We need a crewed research submersible that takes a pilot and two scientists to 6000 m. It's for oceanographic institutes that run their own ship and have their own technicians look after it, so those people must be able to get at the batteries and plant on deck. Two boats a year. All three aboard should see the bottom ahead of them. A dive lasts ten hours, two of them at full thrust, with three days' oxygen for everyone in reserve. I want 4 knots ahead, it must be able to drive itself straight up and down too, and if the power dies it must still come up. Two manipulators, please: 91 kg each at full stretch, 1.4 m reach, and able to hold standard 19 mm T-handles.

The ship sets the rest. The hangar takes 9 m long, 4.2 m wide and 3.8 m high. The crane is good for 22 t in air and picks up at one point with a 60 mm pin. On deck the boat stands on its own feet while the ship rolls 10 degrees, and it gets towed clear at 2 knots. The charging plant is 120 V DC, and the drives can have 20 kW between them. Windows go to ASME PVHO-1, and I want 1.5 on yield in the crew hull at full depth. Tell me straight if anything falls short.

We've got our own fabrication and machine shop, and we buy from foundries, forges, laminators, plastics formers and moulders, platers, hydraulics firms and subsea instrument houses.

# The design

## What 6000 m and the ship ask for

The sea presses with 61 MPa, so only a few items may hold air. Everything else floods or is filled with oil at sea pressure. Working loads:

- Lift: 19.5 t with the metals below (18.6 t nominal), doubled in a seaway to 383 kN.
- Deck: 19.5 t on six struts is 32 kN each. With the weight about 1.6 m up, 10° of roll takes the lee struts to about 40 kN each, with 7 kN sideways.
- Speed: I size the wing at 5 knots, to leave something over 4.

## A hull for three people

| Option | At 6000 m | Result |
|---|---|---|
| Cylinder, 2.1 m inside, 40 mm wall | hoop 61 × 1090/40 = 1660 MPa | yields |
| Sphere, same size and wall | 1.5 × 61 × 1090³/(1090³ − 1050³) = 860 MPa | taken |

For the sphere I weigh 42CrMo4 against maraging steel, both as sand castings with only their seats and joint faces ground, which spares turning a piece 2.34 m across its flange. 42CrMo4 at 40 HRC yields at about 1100 MPa. That leaves 1.3, not 1.5. A 48 mm wall would restore it before bending at the cast bands, but adds about 0.8 t in water, or 1.7 m³ of foam. Maraging steel, aged after casting, yields near 1650 and makes the hull about 105 kg heavier. It can spare 1.5 mm of wall, which gives back some 130 kg in water, so I take it at 38.5 mm, which needs no more foam before a casting allowance is added. The wall then sees 894 MPa. Bending where the cast bands meet adds about 200, from half the sea's pressure on bands 140 mm long: 1650/1094 = 1.5, with nothing over for a thin casting.

Seven changes have still to be worked out and aren't in the model below: a casting allowance on the crew hull's wall, a thicker hatch, smaller ballast spheres, bolted foam over the plant, releases for the arms, a stronger wing shaft and a larger emergency battery. All seven hold up its release.

The halves bolt at the equator, and that flange sits on the frame. Three 90° cone windows look 24° down: 200 mm in the centre, 120 mm at each side. The hatch is a cone too, 500 mm clear, so the sea seats it.

## Floating, trimming and coming home

Syntactic foam at 0.54 kg/L lifts 485 kg per m³. Three 330 L ballast spheres and a seawater pump set weight and trim. Drop weights alone could do neither twice. With three aboard and the spheres empty, I estimate 170 kg of lift. Nickel shot behind magnetic gates gives 190 kg more when power fails. Four soft tanks above the bow shelf add about 1.1 t on the surface (4 × 0.335 m² × 0.86 m).

## One spine for lifting, standing and towing

Two 100 × 200 × 16 girders carry the sphere. A pair of legs rises from them to a single 50 mm lug with a 64 mm eye. Each leg takes 383/(2 cos 38°) = 243 kN, about 64 MPa at its flood holes. A four-point sling would load the girders less, but the crane picks up at one point. At double weight the sphere alone puts about 200 MPa into them, and all that stands ahead of the mast about 340. The stern puts up to 430 into the roots of the tail booms and 350 into the beam that holds them. 316 yields at 205 or so, so girders, booms and cross beams are duplex 2205, which yields near 450.

The towing eye stands 705 mm above the nose bar. At 20 mm thick it would yield to a pull more than about 5° to one side, so it's 45 mm thick to just under the deck. Its top is milled to 20, so that a shackle goes over it.

The skids' struts are solid 60 × 90 bars, deep athwartships because the deck rolls. They, their knees and the aft beam are 2205 too: in 316, a leg with 1.3 times its even share would yield its knee. Any tube that welding would close is drilled, or the sea would crush it.

## Thrust that can point

A rudder does nothing at a standstill, so the stern propeller, duct and motor swing together by ±55°. Two side thrusters swivel ±90° for climbing and sinking.

- **Oil:** 160 cm³ × 200 rpm plus 2 × 7 cm³ × 1200 rpm is 49 L/min at a standstill. Two 10 kW units give 50 L/min at 200 bar. Under way the stern motor turns faster, up to 260 rpm, and leaves the side thrusters less.
- **Steering:** the 40/22 cylinder pulls 17.5 kN. Its lever is 130 mm at centre but would be 45 mm at 60°, giving only 790 N m against an estimated 900. The controller therefore stops it at 55°, where 59 mm gives 1030.
- **Wing:** about 3.1 kN on each panel at 5 knots, 0.57 m out from the bush, puts 280 MPa in the plain 40 mm shaft and about 690 at its 16 mm cross-pin hole. Hence 42CrMo4, which yields near 750 as bar. At 4 knots the hole sees about 440. But 690 leaves under a tenth on an estimated load, without the hole's notch or fatigue, so a thicker shaft has to be worked out.
- **Propeller:** two opposed 32009 taper rollers carry shaft and thrust. The motor's case drain keeps them in oil.

## Arms

The elbow stops 20° short of straight, so the held load reaches 1.62 m from the slew axis and 1.45 m from the shoulder.

| Joint | Load torque, 91 kg | Rated |
|---|---|---|
| Shoulder | 1290 N m, plus about 400 for the arm | 2200 |
| Elbow | 770 N m | 2200 |
| Wrist pitch | 410 N m | 900 |
| Wrist yaw | 275 N m | 900 |

Lock valves hold the six rotary joints if oil fails. The jaws have seats for the 19 mm handles.

## Materials and processes at two boats a year

| Family | Material | Process | What it asks of the shape |
|---|---|---|---|
| Crew sphere, hatch | maraging steel | sand casting, drilling and tapping, ageing, seats and joint faces ground | patterns strickled in conical bands |
| Ballast spheres | 42CrMo4 | sand casting, joint faces ground | the same |
| Frame | stainless 316; duplex 2205 for girders, cross beams, booms, knees, struts and their beam | sawn sections, cut plate, welded | flat plates, plain mitres |
| Fairing, fin, skeg, wing | ASA | formed over bucks, routed | draft, round edges, panels that fit the router |
| Stern duct | A356 | sand casting round one core | plain ring, struts welded separately |
| Propeller blades | 316 | investment casting | single blades, welded to a hub |
| Arm links, shelves | 6061-T6 | laser cutting, drilling | paired flat cheeks |
| Soft tanks | HDPE | rotational moulding | 40 mm edge radii |

Glass laminate would make a stiffer fairing with whole sides. It needs a plug and then a mould for each, where formed sheet needs one buck. The price is bonded seams.

Batteries, power units, valves, actuators, foam, lamps and instruments are bought.

## Keeping power outside the cabin

Two 120 V, 340 Ah batteries feed the pumps through a contactor box outside the sphere. Only 24 V supply and signals pass the two penetrators. The stop button opens both pump contactors and the valves' enable line, while the telephone and scrubber stay live. Hoses to the stern motor cross close to the steering pivot. Those to each side thruster run through its hollow trunnion.

## Building it and getting back in

Weld the frame, then fit batteries, plant and ballast spheres. Equip the cabin in the lower hemisphere, close it and lower it in. Next come shelves, tanks, stern unit, fin, arms and foam, then fairing, side thrusters and wing panels.

For service, the upper shell lifts off once the wing panels and seam screws are out. The main batteries slide out sideways after the lower side and the bolted bilge foam. The plant can be reached from the sides, but bonded foam lies over it and the seam rail crosses the gap, so changing a unit means cutting foam loose.

## Check against the brief

| Target | Verdict |
|---|---|
| 1.5 on yield at 6000 m | Not shown in the wall: 1650/1094 = 1.5 with bending at the cast bands, 1.8 without it, but a casting 1 mm thin leaves 1.46. The pattern must add the foundry's tolerance to 38.5 mm, with some 180 L of foam per mm. **Missed** in the hatch: flat, 70 mm thick and held up 272 mm from its centre, it bends to 1.24 × 61 × (272/70)² = 1140 MPa, which leaves 1.45. It must be 75 mm thick, for about 1000 MPa and 1.65, with 19 L more foam to carry its 9 kg. Flange, window seats and the hatch's tapped holes aren't in these sums: strain gauges must show their stress at depth, uncrewed |
| Windows to PVHO-1 | To be tested; 90° seats are drawn for it, and the 180 mm thickness has to be checked against its tables |
| View for three | Met: a window each, 24° down; the side ones point 35° off the centre one, within their cones' 45° |
| Ten hours, two at full thrust | To be tested: a nameplate 81.6 kWh, less 40 for thrust and 15 for six lamps, leaves 3.3 kW for the other eight hours, but iron-nickel cells give less in near-freezing water |
| Three days' oxygen | Met at the usual 28 L/h each: 3 × 9 L × 300 bar gives 96 h, or 86 after a ten-hour dive. Bottles of 7 L would leave only 65. Absorbent for that time is to be proved. The emergency battery's 480 Wh turns the scrubber's 10 W fan for only 48 h: it needs 720, plus the telephone's share |
| 4 knots | To be tested: the stern motor's 9 kW at 55% covers a drag coefficient up to 0.17; the side thrusters add what the remaining oil allows |
| Vertical travel | Met: side thrusters turn ±90°, once ballast water cancels the 170 kg of lift |
| Rises without power | **Missed** once the ballast spheres hold over 360 kg of water, and they have room for 1 t. They must shrink to about 100 L each, 310 kg in all, and trim be worked out afresh: with three alike, the aft one holds too little to bring the bow higher than about 1° down. That leaves 50 kg, which hangs on my estimate of 170, so the finished boat must be weighed in water before it dives |
| 91 kg, 1.4 m, 19 mm handles | Met: joint torques above, 1.62 m reach |
| Hangar | Met: 7.83 × 3.81 × 3.43 m, wing edge fully up |
| 22 t crane, 60 mm pin | Pin met: 64 mm eye. Weight not shown: about 19.8 t with three aboard, or 20.8 with the ballast spheres full, is an estimate too near 22. The pieces' weights must be added up before release and the boat weighed |
| Lift in a seaway | To be tested, by a proof lift at double weight with nobody aboard. Ahead of the mast I estimate 7.2 t m for sphere and crew, 2.7 for foam and 2.4 for arms, bow frame and fairing. Doubled, that is 12.3 × 9.81 = 121 kN m in each girder, or about 340 MPa. The stern's 4.5 t m puts 44 kN m into each tail boom: 430 MPa if the backstay gives no help, and 350 in the beam that holds them. 2205 yields near 450, so the backstay's share must be worked out first. A calm lift gives half the stress |
| Access on deck | Main batteries met; plant **missed**, as its units come out only after foam is cut loose. That foam must be bolted, like the bilge blocks. It weighs nearly half a tonne a side, so its brackets and a way to lift it off have to be worked out |
| 10° roll on deck | Met: 161 MPa in the aft beam and 157 in the knees if the struts on each side share evenly. Both are duplex, so a leg can take 450/161 = 2.8 times its share |
| 2-knot tow | Met: 3.6 kN with snatch, pulling level from any side, bends the 45 mm plate to under 130 MPa at its foot. The 20 mm top, 115 mm long to the eye's centre, sees about 90 |
| 120 V, 20 kW drives | Met: two 10 kW units |

Other weak spots: only the shot drops, so a snagged arm can't be released; each foot needs a release and hose cutter, worked from the cabin without main power. The steel spheres depend on paint and zinc anodes. At 50 HRC the crew hull can crack from hydrogen that the zinc drives into it where paint is lost, so stressed samples of the casting must first be tested in seawater, coupled to zinc. The ballast spheres as drawn have almost nothing to spare at 6000 m: 790 MPa in the wall and about 265 from bending at their 75 mm bands, against 1100. One that collapsed could take the crew hull with it. At 100 L, with the same 18 mm wall, they would see about 670, which leaves 1.6. Their joint faces are ground flat, but the seals there are still to be tested at depth, uncrewed.

design.py (build123d, millimetres) builds the pieces and their assembly, and ends with product, the parts list, where each made piece names the folder of its shop programs. Its other words: bodies: what moves as one, the first standing still; joins: how the copies of a body hold; joints: a tree, each at 0 in the pose drawn; stops: copies that meet at the end of a range; loops: pins that close a linkage; couples: gears, screws, belts and cables; springs: their two ends; cables: drawn only; order: each copy with the way it comes from, and how far; show: about six seconds of the product at work; yearly: how many are made in a year; spec: the ratings, loads, sizes and flows of such a product; drives: what moves each axis; tools: tool points with their payload; balances: it walks, flies, swims or balances. Part 1 of 5:

FILE: design.py
"""2, a three-person research submersible for 6000 m. The nose is at x = 0, port is -y, the skids stand on z = 0."""

from contextlib import contextmanager
from functools import cache
from math import acos, asin, atan2, ceil, cos, degrees, hypot, pi, radians, sin, sqrt, tan

from build123d import *
from build123d.topology.shape_core import SkipClean


# ---------------------------------------------------------------- fairing (heights from the hull's axis)
AXIS_Z = 1700
NOSE_X, TAIL_X = -20, 7010
HULL_LINES = [(1540, 55), (1180, 22), (1450, 6), (9500, 0), (21000, -6), (6000, -16), (5400, -34), (350, -60)]  # tangent arcs: radius, heading at its end
HULL_BAND = 140  # each arc is revolved in bands of this length
SKIN, DECK_SKIN = 12, 10
DECK_Z, BROW_Z, BELLY_Z, COWL_X = 950, 260, -1150, 450
BOND = 0.18  # glue line between panels
SIDE_SEAMS = {"upper": (2750, 5200), "lower": (3500, 5200)}  # each side is bonded from three panels that the router's table takes, then filled and faired
DECK_SEAMS = (1520, 2750, 3700)  # likewise
LENGTHS, DECKS = ("fore", "mid", "aft"), ("Fore deck", "Hatch deck", "Mid deck", "Port aft deck")
KEEL_GAP = 68  # half the slot that fin and skeg stand in
RECESS_X, RECESS_SLOPE, RECESS_R = 1200, 12, 520
COVER_X, COVER_HALF, COVER_GAP = (1590, 2690), 470, 4
CUT_R = 10  # inside corners of routed openings
UPPER_PORTS = [(1390, 60, 80, 56), (5730, 880, 70, 60)]  # flood and access holes: x, z, length, height
LOWER_PORTS = [(1450, -365, 110, 70), (2820, -100, 100, 70), (6005, -160, 110, 70), (6040, -320, 110, 70), (2760, -850, 840, 60)]
THRUSTER_NOTCH = (2980, 230, 135)  # x, length, height
STRUT_SLOT, BELLY_HOLE = 70, 50
CLEAT, CLEAT_X, CLEAT_SCREW = (30, 80, 8), (1700, 2500, 3250, 4100), 28  # tie the belly to the lower sides, so that each comes off for the batteries
COVER_REST, COVER_REST_X = (170, 30, 20), 2140
LATCH_X, LATCH_LEAN, LATCH, LATCH_SCREW, LATCH_SPINDLE, PAWL = 1650, 2.5, (36, 76, 24), 26, 12, (100, 60, 20, 8)
RAIL, RAIL_X, RAIL_INSET = (12, 50), (1160, 6700), SKIN + 0.7  # flat bar inside the seam
STRIP, STRIP_X, STRIP_INSET = (14, 50), (1450, 6940), -14 - BOND
SEAM_SCREW_Z = 13
UPPER_SCREW_X = range(1530, 6700, 240)
LOWER_SCREW_X = range(1650, 6700, 720)
TAPE_W, TAPE_T = 120, 2
TAPES = {"Bow tape": (880, 1550, 7), "Short bow tape": (1030, 1550, 19), "Cover tape": (1630, 2650, 7), "Deck tape": (3150, 4420, 9), "Stern tape": (4490, 5500, 13)}  # from, to, degrees off the crown
DECK_RAIL_X, DECK_RAIL, DECK_RAIL_LEAN, DECK_RAIL_SLOTS = (2720, 3790), (85, 20), 21, 5
TOW_X, BEACON_X, BEACON_LEAN, BEACON_STUD = 390, 4170, 2, 12

FOIL_WALL, FIN_HALF, FIN_DRAFT, FIN_EDGE_R, FIN_CORNER_R = 6, 66, 12, 30, 60
FIN_TE, FIN_TOP, FIN_ROOT_X, FIN_ROOT_Z = 6860, 1545, 5800, 420
FIN_OUTLINE = [(4665, 750), (FIN_TE, 750), (FIN_TE, FIN_TOP), (5700, FIN_TOP), (4790, 1410), (4665, 1290)]
FIN_ROOT_OUTLINE = [(5600, 220), (FIN_TE, 220), (FIN_TE, 1150), (5600, 1150)]
FIN_NOTCH = (4760, 1090)  # the backstay enters here, under the deck
TRANSDUCER, TRANSDUCER_AT = (280, 80, 36), (5840, 1460)
SKEG_TOP = -420
SKEG_OUTLINE = [(5380, -1100), (7560, -1100), (7560, -720), (7200, -720), (6860, -250), (6450, -250)]
SKEG_DRAIN = (6900, -1050)
FIN_SCREW_Z, ROOT_SCREW_Z, SKEG_SCREW_Z = (1030, 1220), (720, 880), (-960, -760)
WING_AT, WING_PITCH, WING_TRAVEL = (6550, 3175), 8, 15
WING_ROOT, WING_HALF, WING_DRAFT, WING_EDGE_R, WING_CORNER_R = 72, 32, 50, 40, 65
WING_OUTLINE = [(-720, -120), (575, -120), (570, 390), (990, 1190), (360, 1190)]
SPAR = (100, 450)
WING_SHAFT_D, WING_SHAFT_HALF, WING_BOLT_Y = 40, 230, (120, 190)
TIE_X, TIE_BAR, TIE_BOLT_Y, WING_INSERT = 440, (50, 360, 8), (105, 155), (60, 130)
LEVER, LEVER_DROOP, LEVER_HUB = 440, 16, (70, 54)
HEAD_PLATE_Y, HEAD_PLATE_T, WING_BUSH = 28, 12, (50, 58, 16, 4)

# ---------------------------------------------------------------- spheres
SPHERE_HRC, BALLAST_HRC = 50, 40  # maraging steel, 42CrMo4
SPHERE_AT, SPHERE_RI, SPHERE_WALL = (1800, 0, 1500), 1050, 38.5
SPHERE_FACETS = 12  # no lathe swings a hemisphere, so its pattern is strickled in conical bands
FLANGE_R, FLANGE_T, FLANGE_BOLT_R, FLANGE_BOLTS = 1170, 50, 1135, 24
JOINT_SEAL, JOINT_RING = (1074, 12, 5), (7, 7)  # groove: middle radius, width, depth; ring: width, height
GASKET_T, GASKET_FITTED = 3, 2.4  # under window rings and penetrators; they seal until the sea seats the cones
WINDOW_DOWN, WINDOW_SIDE, WINDOW_FACE, WINDOW_T = 24, 38, 1075, 180
CENTRE_WINDOW, SIDE_WINDOW = 200, 120  # across, inside; 90 degree cones to ASME PVHO-1
WINDOW_RIM, WINDOW_LAP, WINDOW_RING_T, WINDOW_SCREWS = 45, 15, 10, 6
RISER_PAD = (170, 120)
HATCH_BOSS = (410, 975, 1070)  # radius, underside, top
HATCH_SEAT, HATCH_PLUG_Z, HATCH_LIP = (250, 280), 1020, (312, 1071, 1090)
HATCH_SEAL, HATCH_RING = (296, 12, 5), (7, 8)
HATCH_PIVOT, HATCH_ARM_TOP, HATCH_ARM_BOLTS = (345, 1145), 1130, (-120, 160)
HINGE_BASE, HINGE_BASE_X, HINGE_BOLTS = (84, 520, 15), 362, (40, 120)
LID_OPEN, HINGE_ARM, HINGE_CHEEK_T, HINGE_PIN, STOP_PIN, STOP_ARM = 115, (20, 20), 12, 16, 12, 45  # hatch and cover stand past centre
COIL_WIRE, COIL_R, COIL_TURNS, COIL_PITCH, COIL_FREE = 12, 33, 15.25, 13, 160  # two torsion springs take 350 of the hatch's 490 N m
COIL_START, COIL_LEG, COIL_PIN_X, COIL_SLEEVE, OUTER_CHEEK = 31, 118, -100, (48, 107.5), 238
DOG, DOG_R, DOG_SCREW, DOG_TURN = (170, 36, 15), 195, (16, 90), 90  # each dog winds itself tight on its screw as it swings under the rim
DOG_RAMP, DOG_RAMP_ANGLE = 3, 10  # draws the hatch down on its seal
COVER_PIVOT_X, COVER_PIVOT_UP = 2708, 35
PENETRATOR_UP, PENETRATOR_SIDE, PENETRATOR_BOSS = 16, 30, (130, 1030, 1100)
PENETRATOR_CONE, PENETRATOR_FLANGE, PENETRATOR_BOLT_R, PENETRATOR_HOLE = (55, 75), (115, 16), 98, (25, 14)
GLAND = (16, 18, 28, 30, 12.4)  # thread and its length, body, bore
LEDGE = (660, 770, 30)  # the cabin floor's seat: inner radius, depth below the centre, height
BALLAST_RI, BALLAST_WALL, BALLAST_FACETS = 430, 18, 9  # 3 x 330 litres
BALLAST_FLANGE, BALLAST_BOLT_R, BALLAST_BOLTS = (498, 25), 474, 8
BALLAST_XY = [(3590, -565), (3590, 565), (5400, 0)]
BALLAST_SEAL, BALLAST_RING = (456, 10, 2.5), (6.5, 6.5)  # half the groove lies in each flange
CRADLE = (560, 452, 20)

# ---------------------------------------------------------------- frame; welded 316 and duplex 2205
FRAME_TOP, GIRDER_Y, GIRDER_X, GIRDER = 1430, 1145, (1100, 4200), (100, 200, 16)
MAST_X, AFT_BEAM_X, POST_X, POST_Z = 3030, 4150, 6550, (680, 3000)
BOX, HEAVY_BOX = (100, 100, 6), (100, 100, 12.5)
FLOOD_HOLE = 12  # in every tube that its welds would shut, which the sea would crush
POST, STAY, STAY_SLOPE, BOW_TUBE = (120, 80, 8), (50, 80, 5), 8.5, (80, 80, 10)
BOOM_Y, BOOM_ANGLE = 1000, 20
LEG_FOOT_Y, LEG_ANGLE = 1120, 38
LIFT_LUG, LIFT_LUG_Z, LIFT_EYE = (150, 50), (2740, 3190), 64
SPHERE_PAD = (500, 100, 20)
TAIL_PLATE = (520, 400, 15)
RIB_T, SHELF_Z, SHELF_T, FOAM_Z = 12, 2080, 12, 1960
RIB_X = {"Bow rib": 1260, "Shelf rib": 2700, "Waist rib": 4150, "Tail rib": 5905}
BOW_BEAM_Y, BOW_BEAM_ANGLE = 1190, 45
BOW_GUSSET, BOW_GUSSET_Y = (230, 120, 15), 1156
CHIN, CHIN_BRACE_Y = (1360, 900, 20), (740, 1000)
SKID_Y, SKID_X, SKID, SKID_END = 955, (1370, 4650), (114, 8), 80
STRUT_X, STRUT, STRUT_Y = (1430, 2830, 4590), (60, 90), 943  # flat bar, deep athwartships for a deck that heels
KNEE_Z, KNEE_CAP = 800, (120, 12)
TRAY_Z, BATTERY_TRAY, TRAY_ARM_X = 585, (2925, 4585, 1240, 15), (3100, 3755, 4410)
TRAY_ARM, GUSSET, ALTIMETER_X = (60, 60, 5), (350, 200, 15), 3025
PLANT_DECK = (4160, 4830, 2040, 10)
HOPPER, HOPPER_Y, HOPPER_Z = (200, 200, 4), 740, (820, 1400)
LAMP_BOOM, LAMP_BOOM_AT, LAMP_BOOM_ANGLE = (40, 10, 1380), (1170, 1145, 1520), 34
BOOM_POST = (80, 20)
SHELF_HOLE_R, SHELF_X, SHELF_SCREW_Y, SHELF_SINK = 945, (130, 2950), (1105, 1135, 1240), 13.6
NOSE_SCREW_Y = (60, 200)

# ---------------------------------------------------------------- buoyancy
# With three aboard and the ballast spheres empty it displaces about 170 kg more than it weighs, and the shot gives 190 more. That water, pumped to the fore
# spheres or to the aft one, trims it from 4 degrees bow down to 1 up. The centre of buoyancy stands 180 above the centre of mass.
FOAM_DENSITY = 0.54  # syntactic foam for 6000 m; the shop has none, so its maker supplies the blocks cut to shape
FOAM_CLEAR, FOAM_BAND, FAR = SKIN + 16, 350, 9000
FOAM = {  # on the starboard side: from x, to x, inner y, lower z, upper z; fairing and crew sphere bound the rest
    "nose": (150, 1470, 26, SHELF_Z + SHELF_T, FAR), "chin": (1130, 1510, 20, 0, 760), "cheek": (1510, 2765, 20, 0, 1230), "flank": (1280, 2690, 780, 1230, SHELF_Z - 140),
    "fore top": (3080, 4156, 28, FOAM_Z, FAR), "mid top": (4156, 5150, 70, FOAM_Z, FAR), "aft top": (5150, 6300, 70, FOAM_Z, FAR),
    "crown": (2230, 2915, 165, SHELF_Z + SHELF_T, FAR), "waist": (4860, 5450, 570, FRAME_TOP, FOAM_Z), "tail": (5950, 6200, 170, 1450, FOAM_Z),
    "belly": (2950, 4550, 55, 0, TRAY_Z - TRAY_ARM[1]),
    "girder": (3000, 4200, 950, 1025, 1230), "bilge": (3000, 4200, 630, 0, 1025),
    "quarter": (4640, 5400, 470, 1000, 1330), "keel": (4640, 5200, 70, 0, 1000)}
FOAM_POCKETS = {  # from and to in x, y and z
    "nose": [(1190, FAR, 515, FAR, 0, FAR), (1370, FAR, 0, FAR, 0, 2590)],  # main tank, hatch boss
    "cheek": [(0, FAR, 770, FAR, 600, 640), (2260, FAR, 575, FAR, 600, 690), (1745, 1855, 0, FAR, 1170, FAR), (2245, 2355, 0, FAR, 1170, FAR)],  # arm hose, anodes
    "chin": [(0, FAR, 585, FAR, 600, FAR)],  # arm hose
    "crown": [(0, FAR, 395, FAR, 2765, FAR), (0, 2450, 0, FAR, 2740, FAR)], "belly": [(0, FAR, 625, FAR, 0, FAR)],  # vent valve, hatch, bilge block
    "flank": [(0, FAR, 0, GIRDER_Y + GIRDER[0] / 2, 0, 1580), (0, 1510, 0, GIRDER_Y + GIRDER[0] / 2, 0, FAR)]}  # girder and flange, gusset
FOAM_BOLTS, FOAM_GRIP, FOAM_SINK = [(x, y) for x in (3250, 3950) for y in (1000, 1100)], 90, 24  # the bilge blocks come off for the batteries
TANK_X, TANK_L, TANK_WALL, TANK_R = (1630, 2510), 860, 8, 40  # two cells a side
TANK_SECTION = [(975, 0), (1315, 0), (1190, 290), (975, 570), (530, 870), (530, 430)]
TANK_BOLT_X, TANK_BOLT_Y, TANK_FLOOD, TANK_VENT = 300, (1050, 1240), (1150, 50), (530, 720)
RIVET_NUT = (11, 18)

# ---------------------------------------------------------------- hydraulic cylinder, bore 40, for steering and wing
RAM_MID, RAM_HALF_STROKE, RAM_PISTON, RAM_BARREL, RAM_BORE, RAM_ROD = 490, 118, 28, (56, 42, 335), 40, 22
RAM_CHAMBER, RAM_EYE, RAM_PIN = 54, (44, 22), 20
LUG_REACH, LUG_R, LUG_T, LUG_GAP = 70, 30, 10, 24

# ---------------------------------------------------------------- stern unit (x from the steering pivot)
PIVOT_X, STEER, TILLER = 7030, 55, 130  # further round, the cylinder's lever gets too short
KNUCKLE, KINGPIN, KING_BUSH = (60, 200), 25, (32, 46, 30, 5)
KINGPIN_HEAD, KINGPIN_SCREWS = (56, 8), [(0, -21), (0, 21)]
YOKE_Z, YOKE = 105.5, (50, 230, 20)
STEER_ARM_T, POD_FRONT, POD_D, POD_BOLT_R = 20, (130, 145), 220, 98
CAN_END, CAN_BORE, HOSE_WAY = 305, 176, 55
HOUSING_FLANGE, HOUSING_END, HOUSING_D = 330, 475, 150
TAPER_BEARING, BEARING_X = (45, 75, 20), (350, 445)  # 32009
CONE_SEAT, CUP_SEAT = TAPER_BEARING[0] + 0.02, TAPER_BEARING[1] - 0.02  # m6 and M7
SEAL_COVER_END, COVER_BOLT_R, SHAFT_SEAL = 490, 58, (45, 62, 8)
STERN_MOTOR, MOTOR_BOLT_R = (130, 140, 170, 12), 75  # body, length, flange, its thickness
SPIGOT_D, STERN_SPIGOT_X = 35, 260
STERN_HUB, STERN_HUB_X, STERN_HUB_BORE, SPINNER_END = (150, 120), 500, 40, 770
DUCT_X, DUCT_L, DUCT_BORE_R, DUCT_MOUTH, DUCT_R, DUCT_TE = 350, 325, 600, (610, 40), 648, 612
DUCT_STRUT = (412, 472, 20)
STERN_BLADE, STERN_PITCH = [(60, 80, 34), (150, 130, 27), (260, 215, 21), (380, 290, 16), (480, 305, 12), (550, 240, 10), (585, 130, 8)], 700  # radius, width, thickness
BLADES = 4

# ---------------------------------------------------------------- side thrusters (x from the swivel axis)
SWIVEL_AT, SWIVEL = (2960, 1728, 1770), 90
SIDE_POD, SIDE_POD_X, POD_SPOT = (96, 12), (-150, 130), 8
SIDE_DUCT, SIDE_DUCT_X, SIDE_STRUT = (344, 320, 170), 85, (95, 128, 8)
SIDE_MOTOR, SIDE_MOTOR_BOLT_R, SIDE_SHAFT = (70, 100, 12), 42, 16
SIDE_HUB, SIDE_HUB_X = (56, 54), 150
SIDE_BLADE, SIDE_PITCH = [(22, 30, 10), (55, 52, 8), (95, 80, 6.5), (130, 88, 5), (148, 66, 4.5), (155, 40, 4)], 190
TRUNNION, JOURNAL_D, SWIVEL_SPIGOT = (50, 20), 48, 60
KEEPER_GROOVE = (39, 8.6)  # a screw in the housing runs in it and keeps the thruster on
MOUNT_Y, MOUNT_PLATE, MOUNT_FOOT_Z = 1280, (150, 15), 1280
SWIVEL_HOUSING, SWIVEL_BUSH, SWIVEL_BOLT_R, SWIVEL_ACTUATOR = (80, 110, 134, 15), (56, 66, 30, 4), 54, (134, 110)
KEYS = {"Spigot key": (10, 8, 45, 5), "Propeller key": (12, 8, 80, 5), "Side key": (5, 5, 36, 3)}  # DIN 6885 A: width, height, length, depth in the shaft
KEY_GRIP = 0.02  # seats to P9

# ---------------------------------------------------------------- arms
ARM_Y, ARM_Z, ARM_OUT = 620, 650, 245
ARM_FOOT, ARM_FOOT_HOLES = (197, 15), 165
TURRET, UPPER_ARM, FOREARM, WRIST, HAND = 175, 600, 400, 150, 125
LARGE = dict(d=150, flats=130, hub=100, deep=22, core=60, circle=35, m=10, flat_m=12, apart=30)  # rotary actuators
SMALL = dict(d=116, flats=100, hub=76, deep=20, core=44, circle=26, m=8, flat_m=10, apart=20)
OIL_WAY, ARM_PLATE_T, WRIST_PLATE_T = 20, 12, 10
ARM_TUBE, VALVE_BOX_X, VALVE_BOX_H, VALVE_BOX_BOLTS = (100, 130, 4), (185, 300), 90, (210, 275)
GRIPPER, CARRIAGE, JAW_TRAVEL, JAW_BOLT_Y = (50, 212, 64), (34, 45, 20), 50, (24, 38)
PINION, RACK_X, RACK_TAIL = (10, 4), (5, 17), 55  # pitch circle and pin
FINGER, T_HANDLE = (130, 15, 18.5), 19
STOWED = dict(slew=40, shoulder=80, elbow=140, pitch=50, yaw=0)  # slewed inward
ARM_RANGES = dict(slew=(-135, 135), shoulder=(-35, 85), elbow=(20, 140), pitch=(-100, 100), yaw=(-100, 100), roll=(-170, 170))
SAMPLE_TRAY, SAMPLE_TRAY_Z, TRAY_BOLT = (560, 460, 130, 3), 430, (170, 90)
TRAY_HOLE, TRAY_HOLE_PITCH = 50, 90

# ---------------------------------------------------------------- cabin and plant
FLOOR_R, FLOOR_T, FLOOR_BOLT_R = 700, 8, 682
BEND = 2  # inside radius of folded sheet, in thicknesses
HAT_T, HAT_FOOT = 3, 32
HATS = {"Pilot seat": (340, 220, 340), "Couch": (280, 200, 680), "Console": (320, 260, 240)}  # span, height, length
SEAT_X, COUCH_Y, CONSOLE_X, CUSHION_T = -40, 395, -440, 25
BOARD, BOARD_HOLE, STANDOFF = (160, 100, 1.6), 3.2, 10
BOARD_HOLES = [(x, y) for x in (-75, 0, 75) for y in (-45, 45)]
PLUGS = {  # the middle of each plug on the valve driver board
    "Battery": (-18, -42), "Bus": (-33, -42), "Valve enable": (-48, -42), "Telephone": (-62, -42),
    "Pump contactors": (16, -42), "Shot gates": (31, -42), "Blow valves": (46, -42), "Lamps and buoy": (61, -42),
    "Emergency battery": (-70, -20), "Scrubber": (72, 10), "Stop button": (-30, 42), "Joystick": (18, 42), "Master arm": (40, 42)}
FOOT_T, FOOT_W = 10, 36
UNITS = {  # bought units on a foot: length, width, height, screw, and whether they lie as a drum
    "Main battery": (1530, 570, 405, 12, False), "Instrument battery": (1040, 310, 440, 10, False),
    "Power unit": (680, 300, 310, 10, True), "Valve box": (380, 280, 250, 8, False),
    "Seawater pump": (330, 240, 250, 8, True), "Contactor box": (330, 280, 260, 8, False),
    "Air bottle": (860, 190, 200, 8, True), "Oxygen bottle": (520, 170, 180, 6, True),
    "Scrubber": (260, 160, 420, 6, False), "Emergency battery": (260, 110, 200, 6, False)}
STUD = 10  # lamps, sensors and anodes stand on an M10 stud
BUOY, BUOY_X, BUOY_BRACKET, BUOY_BOLT_Z = (300, 420), 2530, (2520, 2900, 100, 10), (2790, 2860)

PITCH = {3: 0.5, 5: 0.8, 6: 1, 8: 1.25, 10: 1.5, 12: 1.75, 16: 2, 20: 2.5}
CLEAR = {3: 3.4, 5: 5.5, 6: 6.6, 8: 9, 10: 11, 12: 13.5, 16: 17.5, 20: 22}
CAP_HEAD = {3: (5.5, 2.5), 5: (8.5, 4), 6: (10, 5), 8: (13, 6), 10: (16, 8), 12: (18, 10), 16: (24, 14), 20: (30, 17)}  # across, key
BUTTON_HEAD = {5: (9.5, 2.75, 3), 8: (14, 4.4, 5)}  # across, high, key
SUNK_HEAD = {6: (13.44, 4)}  # across, key
NUT = {6: (10, 5.2), 10: (16, 8.4), 12: (18, 10.8)}  # ISO 4032: across flats, high
X, Y, Z = Vector(1, 0, 0), Vector(0, 1, 0), Vector(0, 0, 1)
UP = (Align.CENTER, Align.CENTER, Align.MIN)
SIDES = (-1, 1)  # port, starboard


# ================================================================ geometry that the sizes give
def sind(a):
    return sin(radians(a))


def cosd(a):
    return cos(radians(a))


def tand(a):
    return tan(radians(a))


def ring(r, count, start=0):
    return [(r * cosd(start + 360 * k / count), r * sind(start + 360 * k / count)) for k in range(count)]


def grid(a, b):
    return [(u * a / 2, v * b / 2) for u in SIDES for v in SIDES]


def hull_arcs():
    """Centre, radius and the two headings of each arc of the hull's lines."""
    x, r, start, arcs = NOSE_X, 0, 90, []
    for radius, end in HULL_LINES:
        cx, cr = x + radius * sind(start), r - radius * cosd(start)
        arcs.append((cx, cr, radius, start, end))
        x, r, start = cx - radius * sind(end), cr + radius * cosd(end), end
    return arcs


def on_arc(arc, heading, inset=0):
    return arc[0] - (arc[2] - inset) * sind(heading), arc[1] + (arc[2] - inset) * cosd(heading)


def station(x, inset=0):
    """The hull's radius and heading at x, so far inside the skin."""
    arc = next(a for a in hull_arcs() if on_arc(a, a[4], inset)[0] >= x)
    heading = degrees(asin((arc[0] - x) / (arc[2] - inset)))
    return on_arc(arc, heading, inset)[1], heading


def hull_run(first, last, inset, band=None):
    """The lines between two headings, as three points for each arc."""
    run = []
    for arc in hull_arcs():
        a, b = min(arc[3], first), max(arc[4], last)
        count = ceil(arc[2] * radians(a - b) / band) if band else int(a > b)
        run += [[on_arc(arc, a + (b - a) * (k + f) / count, inset) for f in (0, 0.5, 1)] for k in range(count)]
    return run


def seam_point(x, z, inset):
    """A point on the port side at the seam, and the way out there."""
    heading = station(x)[1]
    out = Vector(-sind(heading), -cosd(heading), 0)
    return Vector(x, -station(x)[0], z) - out * inset, out


def radial(up, around):
    """A frame at the sphere's centre whose z looks so far up, and round from the bow."""
    return Plane((0, 0, 0), x_dir=(sind(around), cosd(around), 0), z_dir=(-cosd(up) * cosd(around), cosd(up) * sind(around), sind(up))).location


def on_hull(x, lean, inset=0):
    """A frame on the fairing, so many degrees to starboard of the crown; z looks out."""
    r, heading = station(x)
    return Rot(-lean, 0, 0) * Pos(x, 0, r) * Rot(0, -heading, 0) * Pos(0, 0, -inset)


def cleat_frame(x, side):
    return on_hull(x, side * degrees(acos(BELLY_Z / station(x, SKIN / 2)[0])))


def sag(width, x):
    """How far inside the skin a flat piece of this width lies."""
    return width ** 2 / 8 / station(x, SKIN)[0] + 0.03


def boom_y(x):
    return BOOM_Y - (x - GIRDER_X[1]) * tand(BOOM_ANGLE)


def lever_tip(pitch):
    return Vector(WING_AT[0] - LEVER * cosd(LEVER_DROOP + pitch), 0, WING_AT[1] - LEVER * sind(LEVER_DROOP + pitch))


def stay_z(x):
    return STAY_FOOT.Z - STAY[1] / 2 / cosd(STAY_SLOPE) - (x - STAY_FOOT.X) * tand(STAY_SLOPE)


SPHERE_R, BALLAST_R = SPHERE_RI + SPHERE_WALL, BALLAST_RI + BALLAST_WALL
GIRDER_LOW, GIRDER_IN, GIRDER_OUT = FRAME_TOP - GIRDER[1], GIRDER_Y - GIRDER[0] / 2, GIRDER_Y + GIRDER[0] / 2
TAIL_PLATE_X, CHIN_X = POST_X + POST[1] / 2, GIRDER_X[0] - CHIN[2]
LIFT_X = MAST_X - BOX[0] / 2 + LIFT_LUG[0] / 2
WING_ANCHOR = lever_tip(0) + Vector(sind(LEVER_DROOP), 0, -cosd(LEVER_DROOP)) * RAM_MID
STAY_UP = Vector(sind(STAY_SLOPE), 0, cosd(STAY_SLOPE))
STAY_FOOT = WING_ANCHOR - STAY_UP * LUG_REACH
STAY_X = (LIFT_X + LIFT_LUG[0] / 2, POST_X - POST[1] / 2)
STEER_ANCHOR = Vector(PIVOT_X - RAM_MID, TILLER, AXIS_Z)
KNEE_ANGLE = degrees(atan2(GIRDER_Y - SKID_Y, GIRDER_LOW - KNEE_Z))
NOSE_BAR_X = TOW_X + BOW_TUBE[0] / 2
BOW_BEAM_RUN = RIB_X["Bow rib"] - RIB_T / 2 - NOSE_BAR_X
HOPPER_X = MAST_X - BOX[0] / 2 - HOPPER[0] / 2
WINDOWS = [(CENTRE_WINDOW, radial(-WINDOW_DOWN, 0))] + [(SIDE_WINDOW, radial(-WINDOW_DOWN, s * WINDOW_SIDE)) for s in SIDES]
PENETRATORS = [radial(PENETRATOR_UP, 180 - s * PENETRATOR_SIDE) for s in SIDES]
FLANGE_HOLES = ring(FLANGE_BOLT_R, FLANGE_BOLTS, 180 / FLANGE_BOLTS)
PAD_HOLES = [p for p in FLANGE_HOLES if abs(p[1]) > GIRDER_IN + 15]
FLOOR_HOLES = ring(FLOOR_BOLT_R, 4, 0)
DOG_HOLES = ring(DOG_R, 3, 60)
COIL_END, COIL_FOOT = COIL_START + COIL_TURNS * COIL_PITCH, HATCH_PIVOT[1] - HATCH_BOSS[2] - 2
COIL_PIN_AT = (COIL_PIN_X, COIL_R + (COIL_WIRE + HINGE_PIN) / 2)
HINGE_HOLES = [(HINGE_BASE_X + u, v) for u, v in grid(*HINGE_BOLTS)]
STOP_AT = (-STOP_ARM * cosd(LID_OPEN) + (HINGE_ARM[0] + STOP_PIN / 2) * sind(LID_OPEN), STOP_ARM * sind(LID_OPEN) + (HINGE_ARM[0] + STOP_PIN / 2) * cosd(LID_OPEN))
COVER_PIVOT = (COVER_PIVOT_X, station(COVER_PIVOT_X)[0] + COVER_PIVOT_UP)
FLOOR_Z = SPHERE_AT[2] - LEDGE[1] + FLOOR_T
PLANT_Z, BATTERY_Z = FRAME_TOP + PLANT_DECK[3], TRAY_Z + BATTERY_TRAY[3]
SPAR_T = 2 * (WING_HALF - FOIL_WALL)
KEEPER_Z = SWIVEL_SPIGOT + MOUNT_PLATE[1] + SWIVEL_HOUSING[1] / 2
LATCH_AT = on_hull(LATCH_X, -LATCH_LEAN)
LATCH_TOP = -DECK_SKIN - sag(LATCH[1], LATCH_X)
PENETRATOR_SEAT = PENETRATOR_BOSS[2] + GASKET_FITTED
PENETRATOR_TOP = PENETRATOR_SEAT + PENETRATOR_FLANGE[1]
JOURNAL_END = SWIVEL_SPIGOT + MOUNT_PLATE[1] + SWIVEL_HOUSING[1] + SWIVEL_BUSH[3] + 1
TRUNNION_L = SWIVEL_AT[1] - SIDE_POD[0] / 2 + POD_SPOT - MOUNT_Y + SWIVEL_SPIGOT
SEAM_SCREWS = [(x, SEAM_SCREW_Z) for x in UPPER_SCREW_X if abs(x - THRUSTER_NOTCH[0]) > THRUSTER_NOTCH[1] / 2] + [(x, -SEAM_SCREW_Z) for x in LOWER_SCREW_X]
LAMP_X, ANODE_X = 620, (700, 1200)  # along the bow beams and girders

TUBES = {  # width, height, wall, length, (mitre, bevel) at the start and at the end
    "Main girder": (*GIRDER, GIRDER_X[1] - GIRDER_X[0]),
    "Cross beam": (GIRDER[0], GIRDER[1], 6, 2 * GIRDER_IN),
    "Strut beam": (*BOX, 2 * SKID_Y + BOX[0]),
    "Tail boom": (*HEAVY_BOX, (TAIL_PLATE_X - GIRDER_X[1]) / cosd(BOOM_ANGLE), (BOOM_ANGLE, 0), (BOOM_ANGLE, 0)),
    "Mast leg": (*HEAVY_BOX, (LEG_FOOT_Y - LIFT_LUG[1] / 2) / sind(LEG_ANGLE), (LEG_ANGLE, 0), (LEG_ANGLE - 90, 0)),
    "Backstay": (*STAY, (STAY_X[1] - STAY_X[0]) / cosd(STAY_SLOPE), (0, -STAY_SLOPE), (0, -STAY_SLOPE)),
    "Fin post": (*POST, POST_Z[1] - POST_Z[0]),
    "Knee": (*BOX[:2], GIRDER[2], (GIRDER_LOW - KNEE_Z) / cosd(KNEE_ANGLE), (KNEE_ANGLE, 0), (KNEE_ANGLE, 0)),
    "Hanger": (50, 100, 6, GIRDER_LOW - BATTERY_Z),
    "Keel": (*BOX, BATTERY_TRAY[1] - BATTERY_TRAY[0]),
    "Tray arm": (*TRAY_ARM, BATTERY_TRAY[2] / 2 - BOX[0]),
    "Bow beam": (*BOW_TUBE, BOW_BEAM_RUN / cosd(BOW_BEAM_ANGLE), (BOW_BEAM_ANGLE, 0), (BOW_BEAM_ANGLE, 0)),
    "Nose bar": (*BOW_TUBE, 2 * (BOW_BEAM_Y - BOW_BEAM_RUN * tand(BOW_BEAM_ANGLE) + BOW_TUBE[0])),
    "Thruster stub": (*BOX, MOUNT_Y - GIRDER_OUT),
    "Shot hopper": (*HOPPER, HOPPER_Z[1] - HOPPER_Z[0]),
    "Upper arm tube": (*ARM_TUBE, UPPER_ARM - LARGE["d"] - 20)}
UNIT_AT = {  # x, y and z of the foot, and its turn
    "Main battery": [((BATTERY_TRAY[0] + BATTERY_TRAY[1]) / 2, s * 320, BATTERY_Z, 0) for s in SIDES],
    "Instrument battery": [(4665, 0, PLANT_Z, 90)], "Valve box": [(4330, 0, PLANT_Z, 90)],
    "Power unit": [(4330, s * 630, PLANT_Z, 90) for s in SIDES],
    "Seawater pump": [(4665, -800, PLANT_Z, 90)], "Contactor box": [(4665, 800, PLANT_Z, 90)],
    "Air bottle": [(BALLAST_XY[0][0], s * 1230, FRAME_TOP + CRADLE[2], 0) for s in SIDES],
    "Oxygen bottle": [(SPHERE_AT[0] + 540, 0, FLOOR_Z, 90), *((SPHERE_AT[0], s * COUCH_Y, FLOOR_Z, 0) for s in SIDES)],
    "Scrubber": [(SPHERE_AT[0] + 365, 0, FLOOR_Z, 90)], "Emergency battery": [(SPHERE_AT[0] + 220, 0, FLOOR_Z, 90)]}
HAT_AT = {"Pilot seat": [(SEAT_X, 0)], "Couch": [(0, s * COUCH_Y) for s in SIDES], "Console": [(CONSOLE_X, 0)]}
BOTTLE_PLATE = (100, 220)
TRAY_HOLES = [(TRAY_HOLE_PITCH * (i - 2), TRAY_HOLE_PITCH * (k - 1.5)) for i in range(5) for k in range(4)]


def unit_holes(name):
    length, width = UNITS[name][:2]
    return grid(length + FOOT_W, width - FOOT_W) if width > 200 else [(s * (length + FOOT_W) / 2, 0) for s in SIDES]


def unit_screws(*names):
    """Where the screws of these units stand, in plan, and their size."""
    return [(x + u * cosd(turn) - v * sind(turn), y + u * sind(turn) + v * cosd(turn), UNITS[n][3]) for n in names for x, y, _, turn in UNIT_AT[n] for u, v in unit_holes(n)]


def hat_holes(name):
    span, _, length = HATS[name]
    return grid(span + HAT_FOOT + 8, length - 60)


def hat_line(name):
    span, height, _ = HATS[name]
    top, foot = HAT_T / 2, HAT_T * 1.5 - height
    return [(-span / 2 - HAT_FOOT, foot), (-span / 2, foot), (-span / 2, top), (span / 2, top), (span / 2, foot), (span / 2 + HAT_FOOT, foot)]


TRAY_LINE = [(s * (SAMPLE_TRAY[0] - SAMPLE_TRAY[3]) / 2, z) for s, z in ((-1, SAMPLE_TRAY[2]), (-1, SAMPLE_TRAY[3] / 2), (1, SAMPLE_TRAY[3] / 2), (1, SAMPLE_TRAY[2]))]
BUOY_LINE = [(-BUOY[0] / 2, BUOY_BRACKET[3] / 2), *((MAST_X - BOX[0] / 2 - BUOY_X - BUOY_BRACKET[3] / 2, z) for z in (BUOY_BRACKET[3] / 2, BUOY_BRACKET[1] - BUOY_BRACKET[0]))]


def bush_profile(bore, outer, flange, length, flange_t, tight=0.03):
    r, o = bore / 2 + 0.05, (outer + tight) / 2
    return [(r + 0.5, 0), (flange / 2, 0), (flange / 2, flange_t), (o, flange_t), (o, length - 0.6), (o - 0.6, length), (r + 0.5, length), (r, length - 0.5), (r, 0.5)]


def sleeve_profile(outer, bore, length, c=1):
    return [(bore / 2 + c, 0), (outer / 2 - c, 0), (outer / 2, c), (outer / 2, length - c), (outer / 2 - c, length), (bore / 2 + c, length), (bore / 2, length - c), (bore / 2, c)]


PROFILES = {  # turned pieces: radius and height, outside upward and inside downward
    "Skid end": [(0, -25), (SKID[0] / 2 - SKID[1] - 1.3, -25), (SKID[0] / 2 - SKID[1] - 0.3, -24), (SKID[0] / 2 - SKID[1] - 0.3, 0), (SKID[0] / 2, 0), (SKID[0] / 2, 20), (49, 48), (34, 69), (16, SKID_END), (0, SKID_END)],
    "Penetrator": [(0, PENETRATOR_BOSS[1]), (PENETRATOR_CONE[0] - 0.1, PENETRATOR_BOSS[1]), (PENETRATOR_CONE[1] - 0.1, PENETRATOR_BOSS[2]), (PENETRATOR_CONE[1] - 0.1, PENETRATOR_SEAT),
                   (PENETRATOR_FLANGE[0], PENETRATOR_SEAT), (PENETRATOR_FLANGE[0], PENETRATOR_TOP - 1), (PENETRATOR_FLANGE[0] - 1, PENETRATOR_TOP), (0, PENETRATOR_TOP)],
    "Spring sleeve": sleeve_profile(COIL_SLEEVE[0], HINGE_PIN + 0.5, COIL_SLEEVE[1]),
    "Knuckle": [(KING_BUSH[0] / 2 + 0.5, 0), (KNUCKLE[0] / 2, 0), (KNUCKLE[0] / 2, KNUCKLE[1]), (KING_BUSH[0] / 2 + 0.5, KNUCKLE[1]), (KING_BUSH[0] / 2, KNUCKLE[1] - 0.5), (KING_BUSH[0] / 2, KNUCKLE[1] - 32),
                (13, KNUCKLE[1] - 32), (13, 32), (KING_BUSH[0] / 2, 32), (KING_BUSH[0] / 2, 0.5)],
    "King bush": bush_profile(KINGPIN, *KING_BUSH),
    "Kingpin": [(0, 0), (KINGPIN_HEAD[0] / 2 - 1, 0), (KINGPIN_HEAD[0] / 2, 1), (KINGPIN_HEAD[0] / 2, KINGPIN_HEAD[1]), (KINGPIN / 2 - 0.015, KINGPIN_HEAD[1]), (KINGPIN / 2 - 0.015, 57), (KINGPIN / 2 - 1, 58), (0, 58)],
    "Motor can": sleeve_profile(POD_D, CAN_BORE, CAN_END - POD_FRONT[1]),
    "Bearing housing": [(32, CAN_END), (POD_D / 2 - 1, CAN_END), (POD_D / 2, CAN_END + 1), (POD_D / 2, HOUSING_FLANGE), (HOUSING_D / 2, HOUSING_FLANGE), (HOUSING_D / 2, HOUSING_END), (TAPER_BEARING[1] / 2 + 1, HOUSING_END),
                        (CUP_SEAT / 2, HOUSING_END - 1), (CUP_SEAT / 2, BEARING_X[0]), (32, BEARING_X[0])],
    "Seal cover": [(SHAFT_SEAL[1] / 2 + 1, BEARING_X[1] + TAPER_BEARING[2]), (TAPER_BEARING[1] / 2 - 0.55, BEARING_X[1] + TAPER_BEARING[2]), (TAPER_BEARING[1] / 2 - 0.05, BEARING_X[1] + TAPER_BEARING[2] + 0.5), (TAPER_BEARING[1] / 2 - 0.05, HOUSING_END),
                   (HOUSING_D / 2, HOUSING_END), (HOUSING_D / 2, SEAL_COVER_END - 2), (HOUSING_D / 2 - 2, SEAL_COVER_END), (SHAFT_SEAL[0] / 2 + 1.5, SEAL_COVER_END), (SHAFT_SEAL[0] / 2 + 1.5, HOUSING_END + SHAFT_SEAL[2]),
                   (SHAFT_SEAL[1] / 2, HOUSING_END + SHAFT_SEAL[2]), (SHAFT_SEAL[1] / 2, BEARING_X[1] + TAPER_BEARING[2] + 1)],
    "Propeller shaft": [(0, STERN_SPIGOT_X), (SPIGOT_D / 2 - 1, STERN_SPIGOT_X), (SPIGOT_D / 2 + 0.01, STERN_SPIGOT_X + 1), (SPIGOT_D / 2 + 0.01, CAN_END + 5), (TAPER_BEARING[0] / 2 - 1, CAN_END + 5), (CONE_SEAT / 2, CAN_END + 6),
                        (CONE_SEAT / 2, BEARING_X[0] + TAPER_BEARING[2]), (27, BEARING_X[0] + TAPER_BEARING[2]), (27, BEARING_X[1]), (CONE_SEAT / 2, BEARING_X[1]), (CONE_SEAT / 2, STERN_HUB_X - 0.5), (TAPER_BEARING[0] / 2 - 0.5, STERN_HUB_X),
                        (STERN_HUB_BORE / 2 - 0.02, STERN_HUB_X), (STERN_HUB_BORE / 2 - 0.02, STERN_HUB_X + STERN_HUB[1] - 3), (STERN_HUB_BORE / 2 - 1, STERN_HUB_X + STERN_HUB[1] - 2), (0, STERN_HUB_X + STERN_HUB[1] - 2)],
    "Stern hub": sleeve_profile(STERN_HUB[0], STERN_HUB_BORE, STERN_HUB[1], 0.6),
    "Spinner": [(CLEAR[16] / 2, 0), (STERN_HUB[0] / 2, 0), (STERN_HUB[0] / 2, 20), (68, 60), (54, 100), (36, 132), (20, SPINNER_END - STERN_HUB_X - STERN_HUB[1]), (13.5, SPINNER_END - STERN_HUB_X - STERN_HUB[1]), (13.5, 100), (CLEAR[16] / 2, 100)],
    "Trunnion": [(TRUNNION[1] / 2, 0), (SPIGOT_D / 2 - 1, 0), (SPIGOT_D / 2 - 0.015, 1), (SPIGOT_D / 2 - 0.015, SWIVEL_SPIGOT), (JOURNAL_D / 2 - 1, SWIVEL_SPIGOT), (JOURNAL_D / 2, SWIVEL_SPIGOT + 1),
                 (JOURNAL_D / 2, JOURNAL_END), (TRUNNION[0] / 2, JOURNAL_END), (TRUNNION[0] / 2, TRUNNION_L), (TRUNNION[1] / 2, TRUNNION_L)],
    "Swivel housing": [(SWIVEL_BUSH[0] / 2 + 0.5, 0), (SWIVEL_HOUSING[2] / 2, 0), (SWIVEL_HOUSING[2] / 2, SWIVEL_HOUSING[3]), (SWIVEL_HOUSING[0] / 2, SWIVEL_HOUSING[3]), (SWIVEL_HOUSING[0] / 2, SWIVEL_HOUSING[1]),
                       (SWIVEL_BUSH[0] / 2 + 0.5, SWIVEL_HOUSING[1]), (SWIVEL_BUSH[0] / 2, SWIVEL_HOUSING[1] - 0.5), (SWIVEL_BUSH[0] / 2, 0.5)],
    "Swivel bush": bush_profile(JOURNAL_D, *SWIVEL_BUSH, tight=0.05),
    "Pod nose": [(0, -12), (SIDE_POD[0] / 2 - SIDE_POD[1] - 1.3, -12), (SIDE_POD[0] / 2 - SIDE_POD[1] - 0.3, -11), (SIDE_POD[0] / 2 - SIDE_POD[1] - 0.3, 0), (SIDE_POD[0] / 2, 0), (SIDE_POD[0] / 2, 10), (42, 24), (30, 35), (14, 40), (0, 40)],
    "Side duct": [(SIDE_DUCT[1] / 2 + 5, 0), (SIDE_DUCT[0] / 2 - 2, 0), (SIDE_DUCT[0] / 2, 4), (SIDE_DUCT[0] / 2, SIDE_DUCT[2] - 70), (SIDE_DUCT[1] / 2 + 5, SIDE_DUCT[2]), (SIDE_DUCT[1] / 2, SIDE_DUCT[2]), (SIDE_DUCT[1] / 2, 9)],
    "Side hub": sleeve_profile(SIDE_HUB[0], SIDE_SHAFT, SIDE_HUB[1], 0.5),
    "Side spinner": [(CLEAR[8] / 2, 0), (SIDE_HUB[0] / 2, 0), (SIDE_HUB[0] / 2, 6), (20, 22), (11, 30), (CLEAR[8] / 2, 30)],
    "Lever hub": sleeve_profile(LEVER_HUB[0], WING_SHAFT_D + 0.05, LEVER_HUB[1]),
    "Wing bush": bush_profile(WING_SHAFT_D + 0.1, *WING_BUSH, tight=0.08),
    "Wing shaft": [(0, -WING_SHAFT_HALF), (WING_SHAFT_D / 2 - 1, -WING_SHAFT_HALF), (WING_SHAFT_D / 2, 1 - WING_SHAFT_HALF), (WING_SHAFT_D / 2, WING_SHAFT_HALF - 1), (WING_SHAFT_D / 2 - 1, WING_SHAFT_HALF), (0, WING_SHAFT_HALF)]}


# ================================================================ features and blanks that many pieces share
def bore(at, along, d, depth):
    with Locations(Plane(at, z_dir=along)):
        Cylinder(d / 2, depth, align=UP, mode=Mode.SUBTRACT)


def tap(at, along, m, depth):
    """A blind thread, with the tap drill's hole and point beyond it."""
    r, deep = (m - PITCH[m]) / 2, depth + 3 * PITCH[m]
    add(Plane(at, z_dir=along) * turned([(0, 0), (m / 2, 0), (m / 2, depth), (r, depth), (r, deep), (0, deep + 0.6 * r)]), mode=Mode.SUBTRACT)


def through(points, d, t):
    for u, v in points:
        bore((u, v, 0), Z, d, t)


def keep(x0, x1, y0, y1, z0, z1):
    with Locations((x0, y0, z0)):
        Box(x1 - x0, y1 - y0, z1 - z0, align=Align.MIN, mode=Mode.INTERSECT)


def trim(*box):
    """A formed panel ends half a glue line short of its neighbours."""
    keep(*(v + BOND / 2 * (-1) ** k for k, v in enumerate(box)))


def keyseat(key, r, z):
    """In a shaft along z, on its +x side."""
    w, _, length, deep = KEYS[key]
    with BuildSketch(Plane((r - deep, 0, z), x_dir=Z, z_dir=X)) as seat:
        SlotCenterToCenter(length - w, w - KEY_GRIP)
    extrude(seat.sketch, deep + 1, mode=Mode.SUBTRACT)


def keyway_top(key, r):
    return r + KEYS[key][1] - KEYS[key][3] + 0.3


def keyway(key, r, z0, z1):
    with Locations((0, 0, z0)):
        Box(keyway_top(key, r), KEYS[key][0], z1 - z0, align=(Align.MIN, Align.CENTER, Align.MIN), mode=Mode.SUBTRACT)


def counterclockwise(points):
    return points if sum(a[0] * b[1] - a[1] * b[0] for a, b in zip(points, points[1:] + points[:1])) > 0 else points[::-1]


def outline(points, r=0):
    with BuildSketch() as shape:
        Polygon(*counterclockwise(list(points)), align=None)
        if r:
            fillet(shape.vertices(), r)
    return shape.sketch


def link_outline(r0, r1, length):
    """Two rounds and their tangents."""
    a = degrees(acos((r0 - r1) / length))
    with BuildSketch() as shape:
        Circle(r0)
        with Locations((length, 0)):
            Circle(r1)
        Polygon(*[(x + r * cosd(a), s * r * sind(a)) for x, r, s in ((0, r0, -1), (length, r1, -1), (length, r1, 1), (0, r0, 1))], align=None)
    return shape.sketch


def turned(profile):
    with BuildPart() as part:
        revolve(Plane.XZ * outline(profile), Axis.Z)
    return part.part


def plate(shape, t, *holes):
    """A flat blank; holes are (diameter, centres)."""
    with BuildPart() as part:
        extrude(shape, t, dir=Z)
        for d, points in holes:
            through(points, d, t)
    return part.part


def slab(length, width, r=8):
    return outline([(-length / 2, -width / 2), (length / 2, -width / 2), (length / 2, width / 2), (-length / 2, width / 2)], r)


def disc(d, hole=0):
    with BuildSketch() as shape:
        Circle(d / 2)
        if hole:
            Circle(hole / 2, mode=Mode.SUBTRACT)
    return shape.sketch


def box_tube(name, *holes):
    """Hollow section along x; holes are (at, along, diameter, depth)."""
    w, h, wall, length, *ends = TUBES[name]
    with BuildPart() as part:
        with BuildSketch(Plane.YZ.offset(-200 if ends else 0)):
            RectangleRounded(w, h, 1.5 * wall)
            RectangleRounded(w - 2 * wall, h - 2 * wall, wall / 2, mode=Mode.SUBTRACT)
        extrude(amount=length + (400 if ends else 0))
        for x, side, (mitre, bevel) in zip((0, length), (Keep.TOP, Keep.BOTTOM), ends):
            split(bisect_by=Plane((x, 0, 0), z_dir=(1, -tand(mitre), -tand(bevel))), keep=side)
        for hole in holes:
            bore(*hole)
    return part.part


def flooded_tube(name):
    _, h, _, length, *_ = TUBES[name]
    return box_tube(name, *[((x, 0, s * h / 2), -s * Z, FLOOD_HOLE, TUBES[name][2]) for s in SIDES for x in ((length / 5, length * 4 / 5) if length > 200 else (length / 2,))])


def round_tube(d, wall, x0, x1):
    with BuildPart() as part:
        extrude(Plane.YZ.offset(x0) * disc(d, d - 2 * wall if wall else 0), x1 - x0)
    return part.part


def folded(line, t, width):
    """Sheet bent to a line in x and z."""
    with BuildPart() as part:
        with BuildSketch(Plane.XZ):
            with BuildLine():
                FilletPolyline(*line, radius=(BEND + 0.5) * t)
            trace(line_width=t)
        extrude(amount=width / 2, both=True)
    return part.part


def hull_band(first, last, outer, inner, band=None):
    """The lines between two headings, from one inset to another, or to the axis."""
    runs = [hull_run(first, last, inset, band) for inset in (outer, inner) if inset is not None]
    ends = [(run[0][0], run[-1][2]) for run in runs]
    with BuildSketch() as shape:
        with BuildLine():
            for points in sum(runs, []):
                ThreePointArc(*points)
            if inner is None:
                Polyline(ends[0][0], (ends[0][0][0], 0), (ends[0][1][0], 0), ends[0][1])
            else:
                Line(ends[0][0], ends[1][0])
                Line(ends[0][1], ends[1][1])
        make_face()
    return shape.sketch

def hull_shell(start, sweep, outer, inner, first, last):
    """Part of the body of revolution; angles run from starboard over the top."""
    with SkipClean(), BuildPart() as part:
        revolve(Rot(start, 0, 0) * hull_band(first, last, outer, inner, HULL_BAND), Axis.X, sweep)
    return part.part


def mirrored(piece, about=Plane.XZ):
    with SkipClean(), BuildPart() as part:
        mirror(piece, about)
    return part.part


def foil_body(points, height, draft, edge_r, corner_r, inset=0, below=0):
    """One side of a fin or wing, standing on z = 0: drafted edges, rounded into a flat face."""
    with BuildPart() as part:
        with BuildSketch(Plane.XY.offset(-below)):
            add(outline(points, corner_r))
            if inset or below:
                offset(amount=below * tand(draft) - inset / cosd(draft))
        extrude(amount=height + below - inset, taper=draft)
        fillet(part.faces().sort_by(Axis.Z)[-1].edges(), edge_r - inset)
    return part.part


FIN_SHAPE, WING_SHAPE = (FIN_HALF, FIN_DRAFT, FIN_EDGE_R, FIN_CORNER_R), (WING_HALF, WING_DRAFT, WING_EDGE_R, WING_CORNER_R)


def foil_skin(points, shape, x0, y0, y1, *holes):
    with BuildPart() as part:
        add(foil_body(points, *shape))
        add(foil_body(points, *shape, inset=FOIL_WALL, below=2), mode=Mode.SUBTRACT)
        trim(x0, 9000, y0, y1, 0, 100)
        for d, centres in holes:
            through(centres, d, shape[0])
    return part.part


def dome_line(r, facets):
    """A quarter circle in facets from the rim, closed by a small flat at the pole."""
    points = [(r * cosd(90 * k / facets), r * sind(90 * k / facets)) for k in range(facets)]
    return points + [(0, points[-1][1])]


def groove(r, width, deep, z):
    return turned([(r - width / 2, z), (r + width / 2, z), (r + width / 2, z + deep), (r - width / 2, z + deep)])


def blade(rows, pitch, hub_d):
    """A blade along x, about a hub along z: lens sections, sheared to a constant pitch."""
    with BuildPart() as part:
        for r, width, thick in rows:
            slope = blade_slope(r, pitch)
            point = lambda u, v: (u * width / 2, u * width / 2 * slope + v)
            with BuildSketch(Plane.YZ.offset(r)):
                with BuildLine():
                    Spline(point(-1, 1.5), point(0, thick / 2), point(1, 1.5))
                    Line(point(1, 1.5), point(1, -1.5))
                    Spline(point(1, -1.5), point(0, -thick / 2), point(-1, -1.5))
                    Line(point(-1, -1.5), point(-1, 1.5))
                make_face()
        loft()
        Cylinder(hub_d / 2, 400, mode=Mode.SUBTRACT)
    return part.part


def blade_slope(r, pitch):
    return pitch / (2 * pi * hypot(r, pitch / 7))  # the root is eased to about 45 degrees


# ================================================================ fairing
def recess_outline():
    corner = (RECESS_X, BROW_Z - (RECESS_X - COWL_X) * tand(RECESS_SLOPE))
    with BuildSketch() as shape:
        Polygon((0, -1700), (RECESS_X, -1700), corner, (0, BROW_Z + COWL_X * tand(RECESS_SLOPE)), align=None)
        fillet(shape.vertices().sort_by_distance(corner)[0], RECESS_R)
    return shape.sketch


def side_openings(level):
    """Seen from the side, in x and z."""
    with BuildSketch() as shape:
        add(recess_outline())
        for x, z, length, height in UPPER_PORTS if level == "upper" else LOWER_PORTS:
            with Locations((x, z)):
                SlotOverall(length, height)
        if level == "upper":
            with Locations((THRUSTER_NOTCH[0], 0)):
                RectangleRounded(THRUSTER_NOTCH[1], 2 * THRUSTER_NOTCH[2], 3 * CUT_R)
        for x in STRUT_X if level == "lower" else ():
            top = -sqrt(station(x, SKIN)[0] ** 2 - (SKID_Y + STRUT_SLOT / 2) ** 2)
            with Locations((x, top - 240)):
                RectangleRounded(STRUT_SLOT, 520, 2 * CUT_R)
    return shape.sketch


def deck_openings():
    with BuildSketch() as shape:
        for x0, x1, half in ((*COVER_X, COVER_HALF), (LIFT_X - 110, LIFT_X + 110, 60), (TOW_X - 45, TOW_X + 45, 18), (FIN_OUTLINE[0][0] - 3, 6000, KEEL_GAP)):
            with Locations(((x0 + x1) / 2, 0)):
                RectangleRounded(x1 - x0, 2 * half, CUT_R)
    return shape.sketch


def seam_holes(d, wanted):
    with Locations(*[Plane(p, x_dir=Z, z_dir=out) for p, out in (seam_point(x, z, 30) for x, z in SEAM_SCREWS if wanted(x, z))]):
        Cylinder(d / 2, 60, align=UP, mode=Mode.SUBTRACT)


def cleat_holes(side, way, x0, x1):
    """In the belly (way 1) or in the side panel above it (way -1)."""
    for place in (cleat_frame(x, side) for x in CLEAT_X if x0 < x < x1):
        bore((place * Pos(0, side * way * CLEAT_SCREW, 5)).position, -Plane(place).z_dir, CLEAR[8], 30)


def headings(x0, x1):
    """The stretch of the hull's lines that a panel is cut from."""
    return station(x0 - 50)[1] if x0 > 50 else 86, station(x1 + 50)[1] if x1 < TAIL_X else -60


def deck_span(name):
    return (0, *DECK_SEAMS, TAIL_X)[DECKS.index(name):][:2]


@cache
def make_deck_panel(name):
    x0, x1 = deck_span(name)
    with SkipClean(), BuildPart() as part:
        add(hull_shell(35, 110, 0, DECK_SKIN, *headings(x0, x1)))
        trim(x0, x1, -1500, 0 if name == DECKS[-1] else 1500, DECK_Z, 1500)
        extrude(deck_openings(), 1600, mode=Mode.SUBTRACT)
    return part.part


def beacon_foot():
    place = on_hull(BEACON_X, BEACON_LEAN, -BOND / 2)
    return place.position, Plane(place).z_dir


@cache
def make_starboard_aft_deck():
    at, out = beacon_foot()
    with SkipClean(), BuildPart() as part:
        add(mirrored(make_deck_panel(DECKS[-1])))
        bore(at + out * 5, -out, BEACON_STUD, 30)
    return part.part


@cache
def make_deck_cover():
    with SkipClean(), BuildPart() as part:
        add(hull_shell(60, 60, 0, DECK_SKIN, *headings(*COVER_X)))
        keep(COVER_X[0] + COVER_GAP, COVER_X[1] - COVER_GAP, COVER_GAP - COVER_HALF, COVER_HALF - COVER_GAP, DECK_Z, 1500)
        for v, d in ((0, LATCH_SPINDLE + 1), (-LATCH_SCREW, CLEAR[8]), (LATCH_SCREW, CLEAR[8])):
            bore((LATCH_AT * Pos(0, v, 5)).position, -Plane(LATCH_AT).z_dir, d, 30)
    return part.part


@cache
def make_bow_cowl():
    with SkipClean(), BuildPart() as part:
        add(hull_shell(0, 180, 0, SKIN, *headings(0, COWL_X)))
        trim(-100, COWL_X, -1500, 1500, BROW_Z, DECK_Z)
    return part.part


def side_span(level, length):
    return (COWL_X, *SIDE_SEAMS[level], TAIL_X)[LENGTHS.index(length):][:2]


@cache
def make_side_panel(side, level, length):
    if side > 0:
        return mirrored(make_side_panel(-1, level, length))
    (x0, x1), upper = side_span(level, length), level == "upper"
    edge, narrowest = DECK_Z if upper else BELLY_Z, min(station(x)[0] for x in (x0, min(x1, FIN_TE)))
    foot = sqrt(narrowest ** 2 - edge ** 2) - 2 if narrowest > abs(edge) else KEEL_GAP  # a flat inside its lowest corner, to stand on while it is routed
    with SkipClean(), BuildPart() as part:
        add(hull_shell(90 if upper else 175, 95, 0, SKIN, *headings(x0, x1)))
        trim(x0, x1, -1500, -foot, *(0, DECK_Z) if upper else (BELLY_Z if x1 < TAIL_X else -1500, 0))
        extrude(Plane.XZ * side_openings(level), 1600, mode=Mode.SUBTRACT)
        seam_holes(CLEAR[8], lambda x, z: x0 < x < x1 and (z > 0) == upper)
        if not upper:
            cleat_holes(-1, -1, x0, x1)
    return part.part


BELLY_HOLES = [(HOPPER_X, s * HOPPER_Y) for s in SIDES] + [(ALTIMETER_X, 0), (SPHERE_AT[0], 0), (STRUT_X[2], 0)]  # for the shot, the altimeter's beam, and to drain


@cache
def make_belly_panel():
    with SkipClean(), BuildPart() as part:
        add(hull_shell(228, 84, 0, SKIN, *headings(RECESS_X, SIDE_SEAMS["lower"][-1])))
        trim(RECESS_X, SIDE_SEAMS["lower"][-1], -1500, 1500, -1500, BELLY_Z)
        for x, y in BELLY_HOLES:
            bore((x, y, 0), -Z, BELLY_HOLE, 1500)
        for side in SIDES:
            cleat_holes(side, 1, 0, TAIL_X)
    return part.part


@cache
def make_belly_cleat():
    return plate(slab(*CLEAT[:2], 4), CLEAT[2], (8, [(0, s * CLEAT_SCREW) for s in SIDES]))
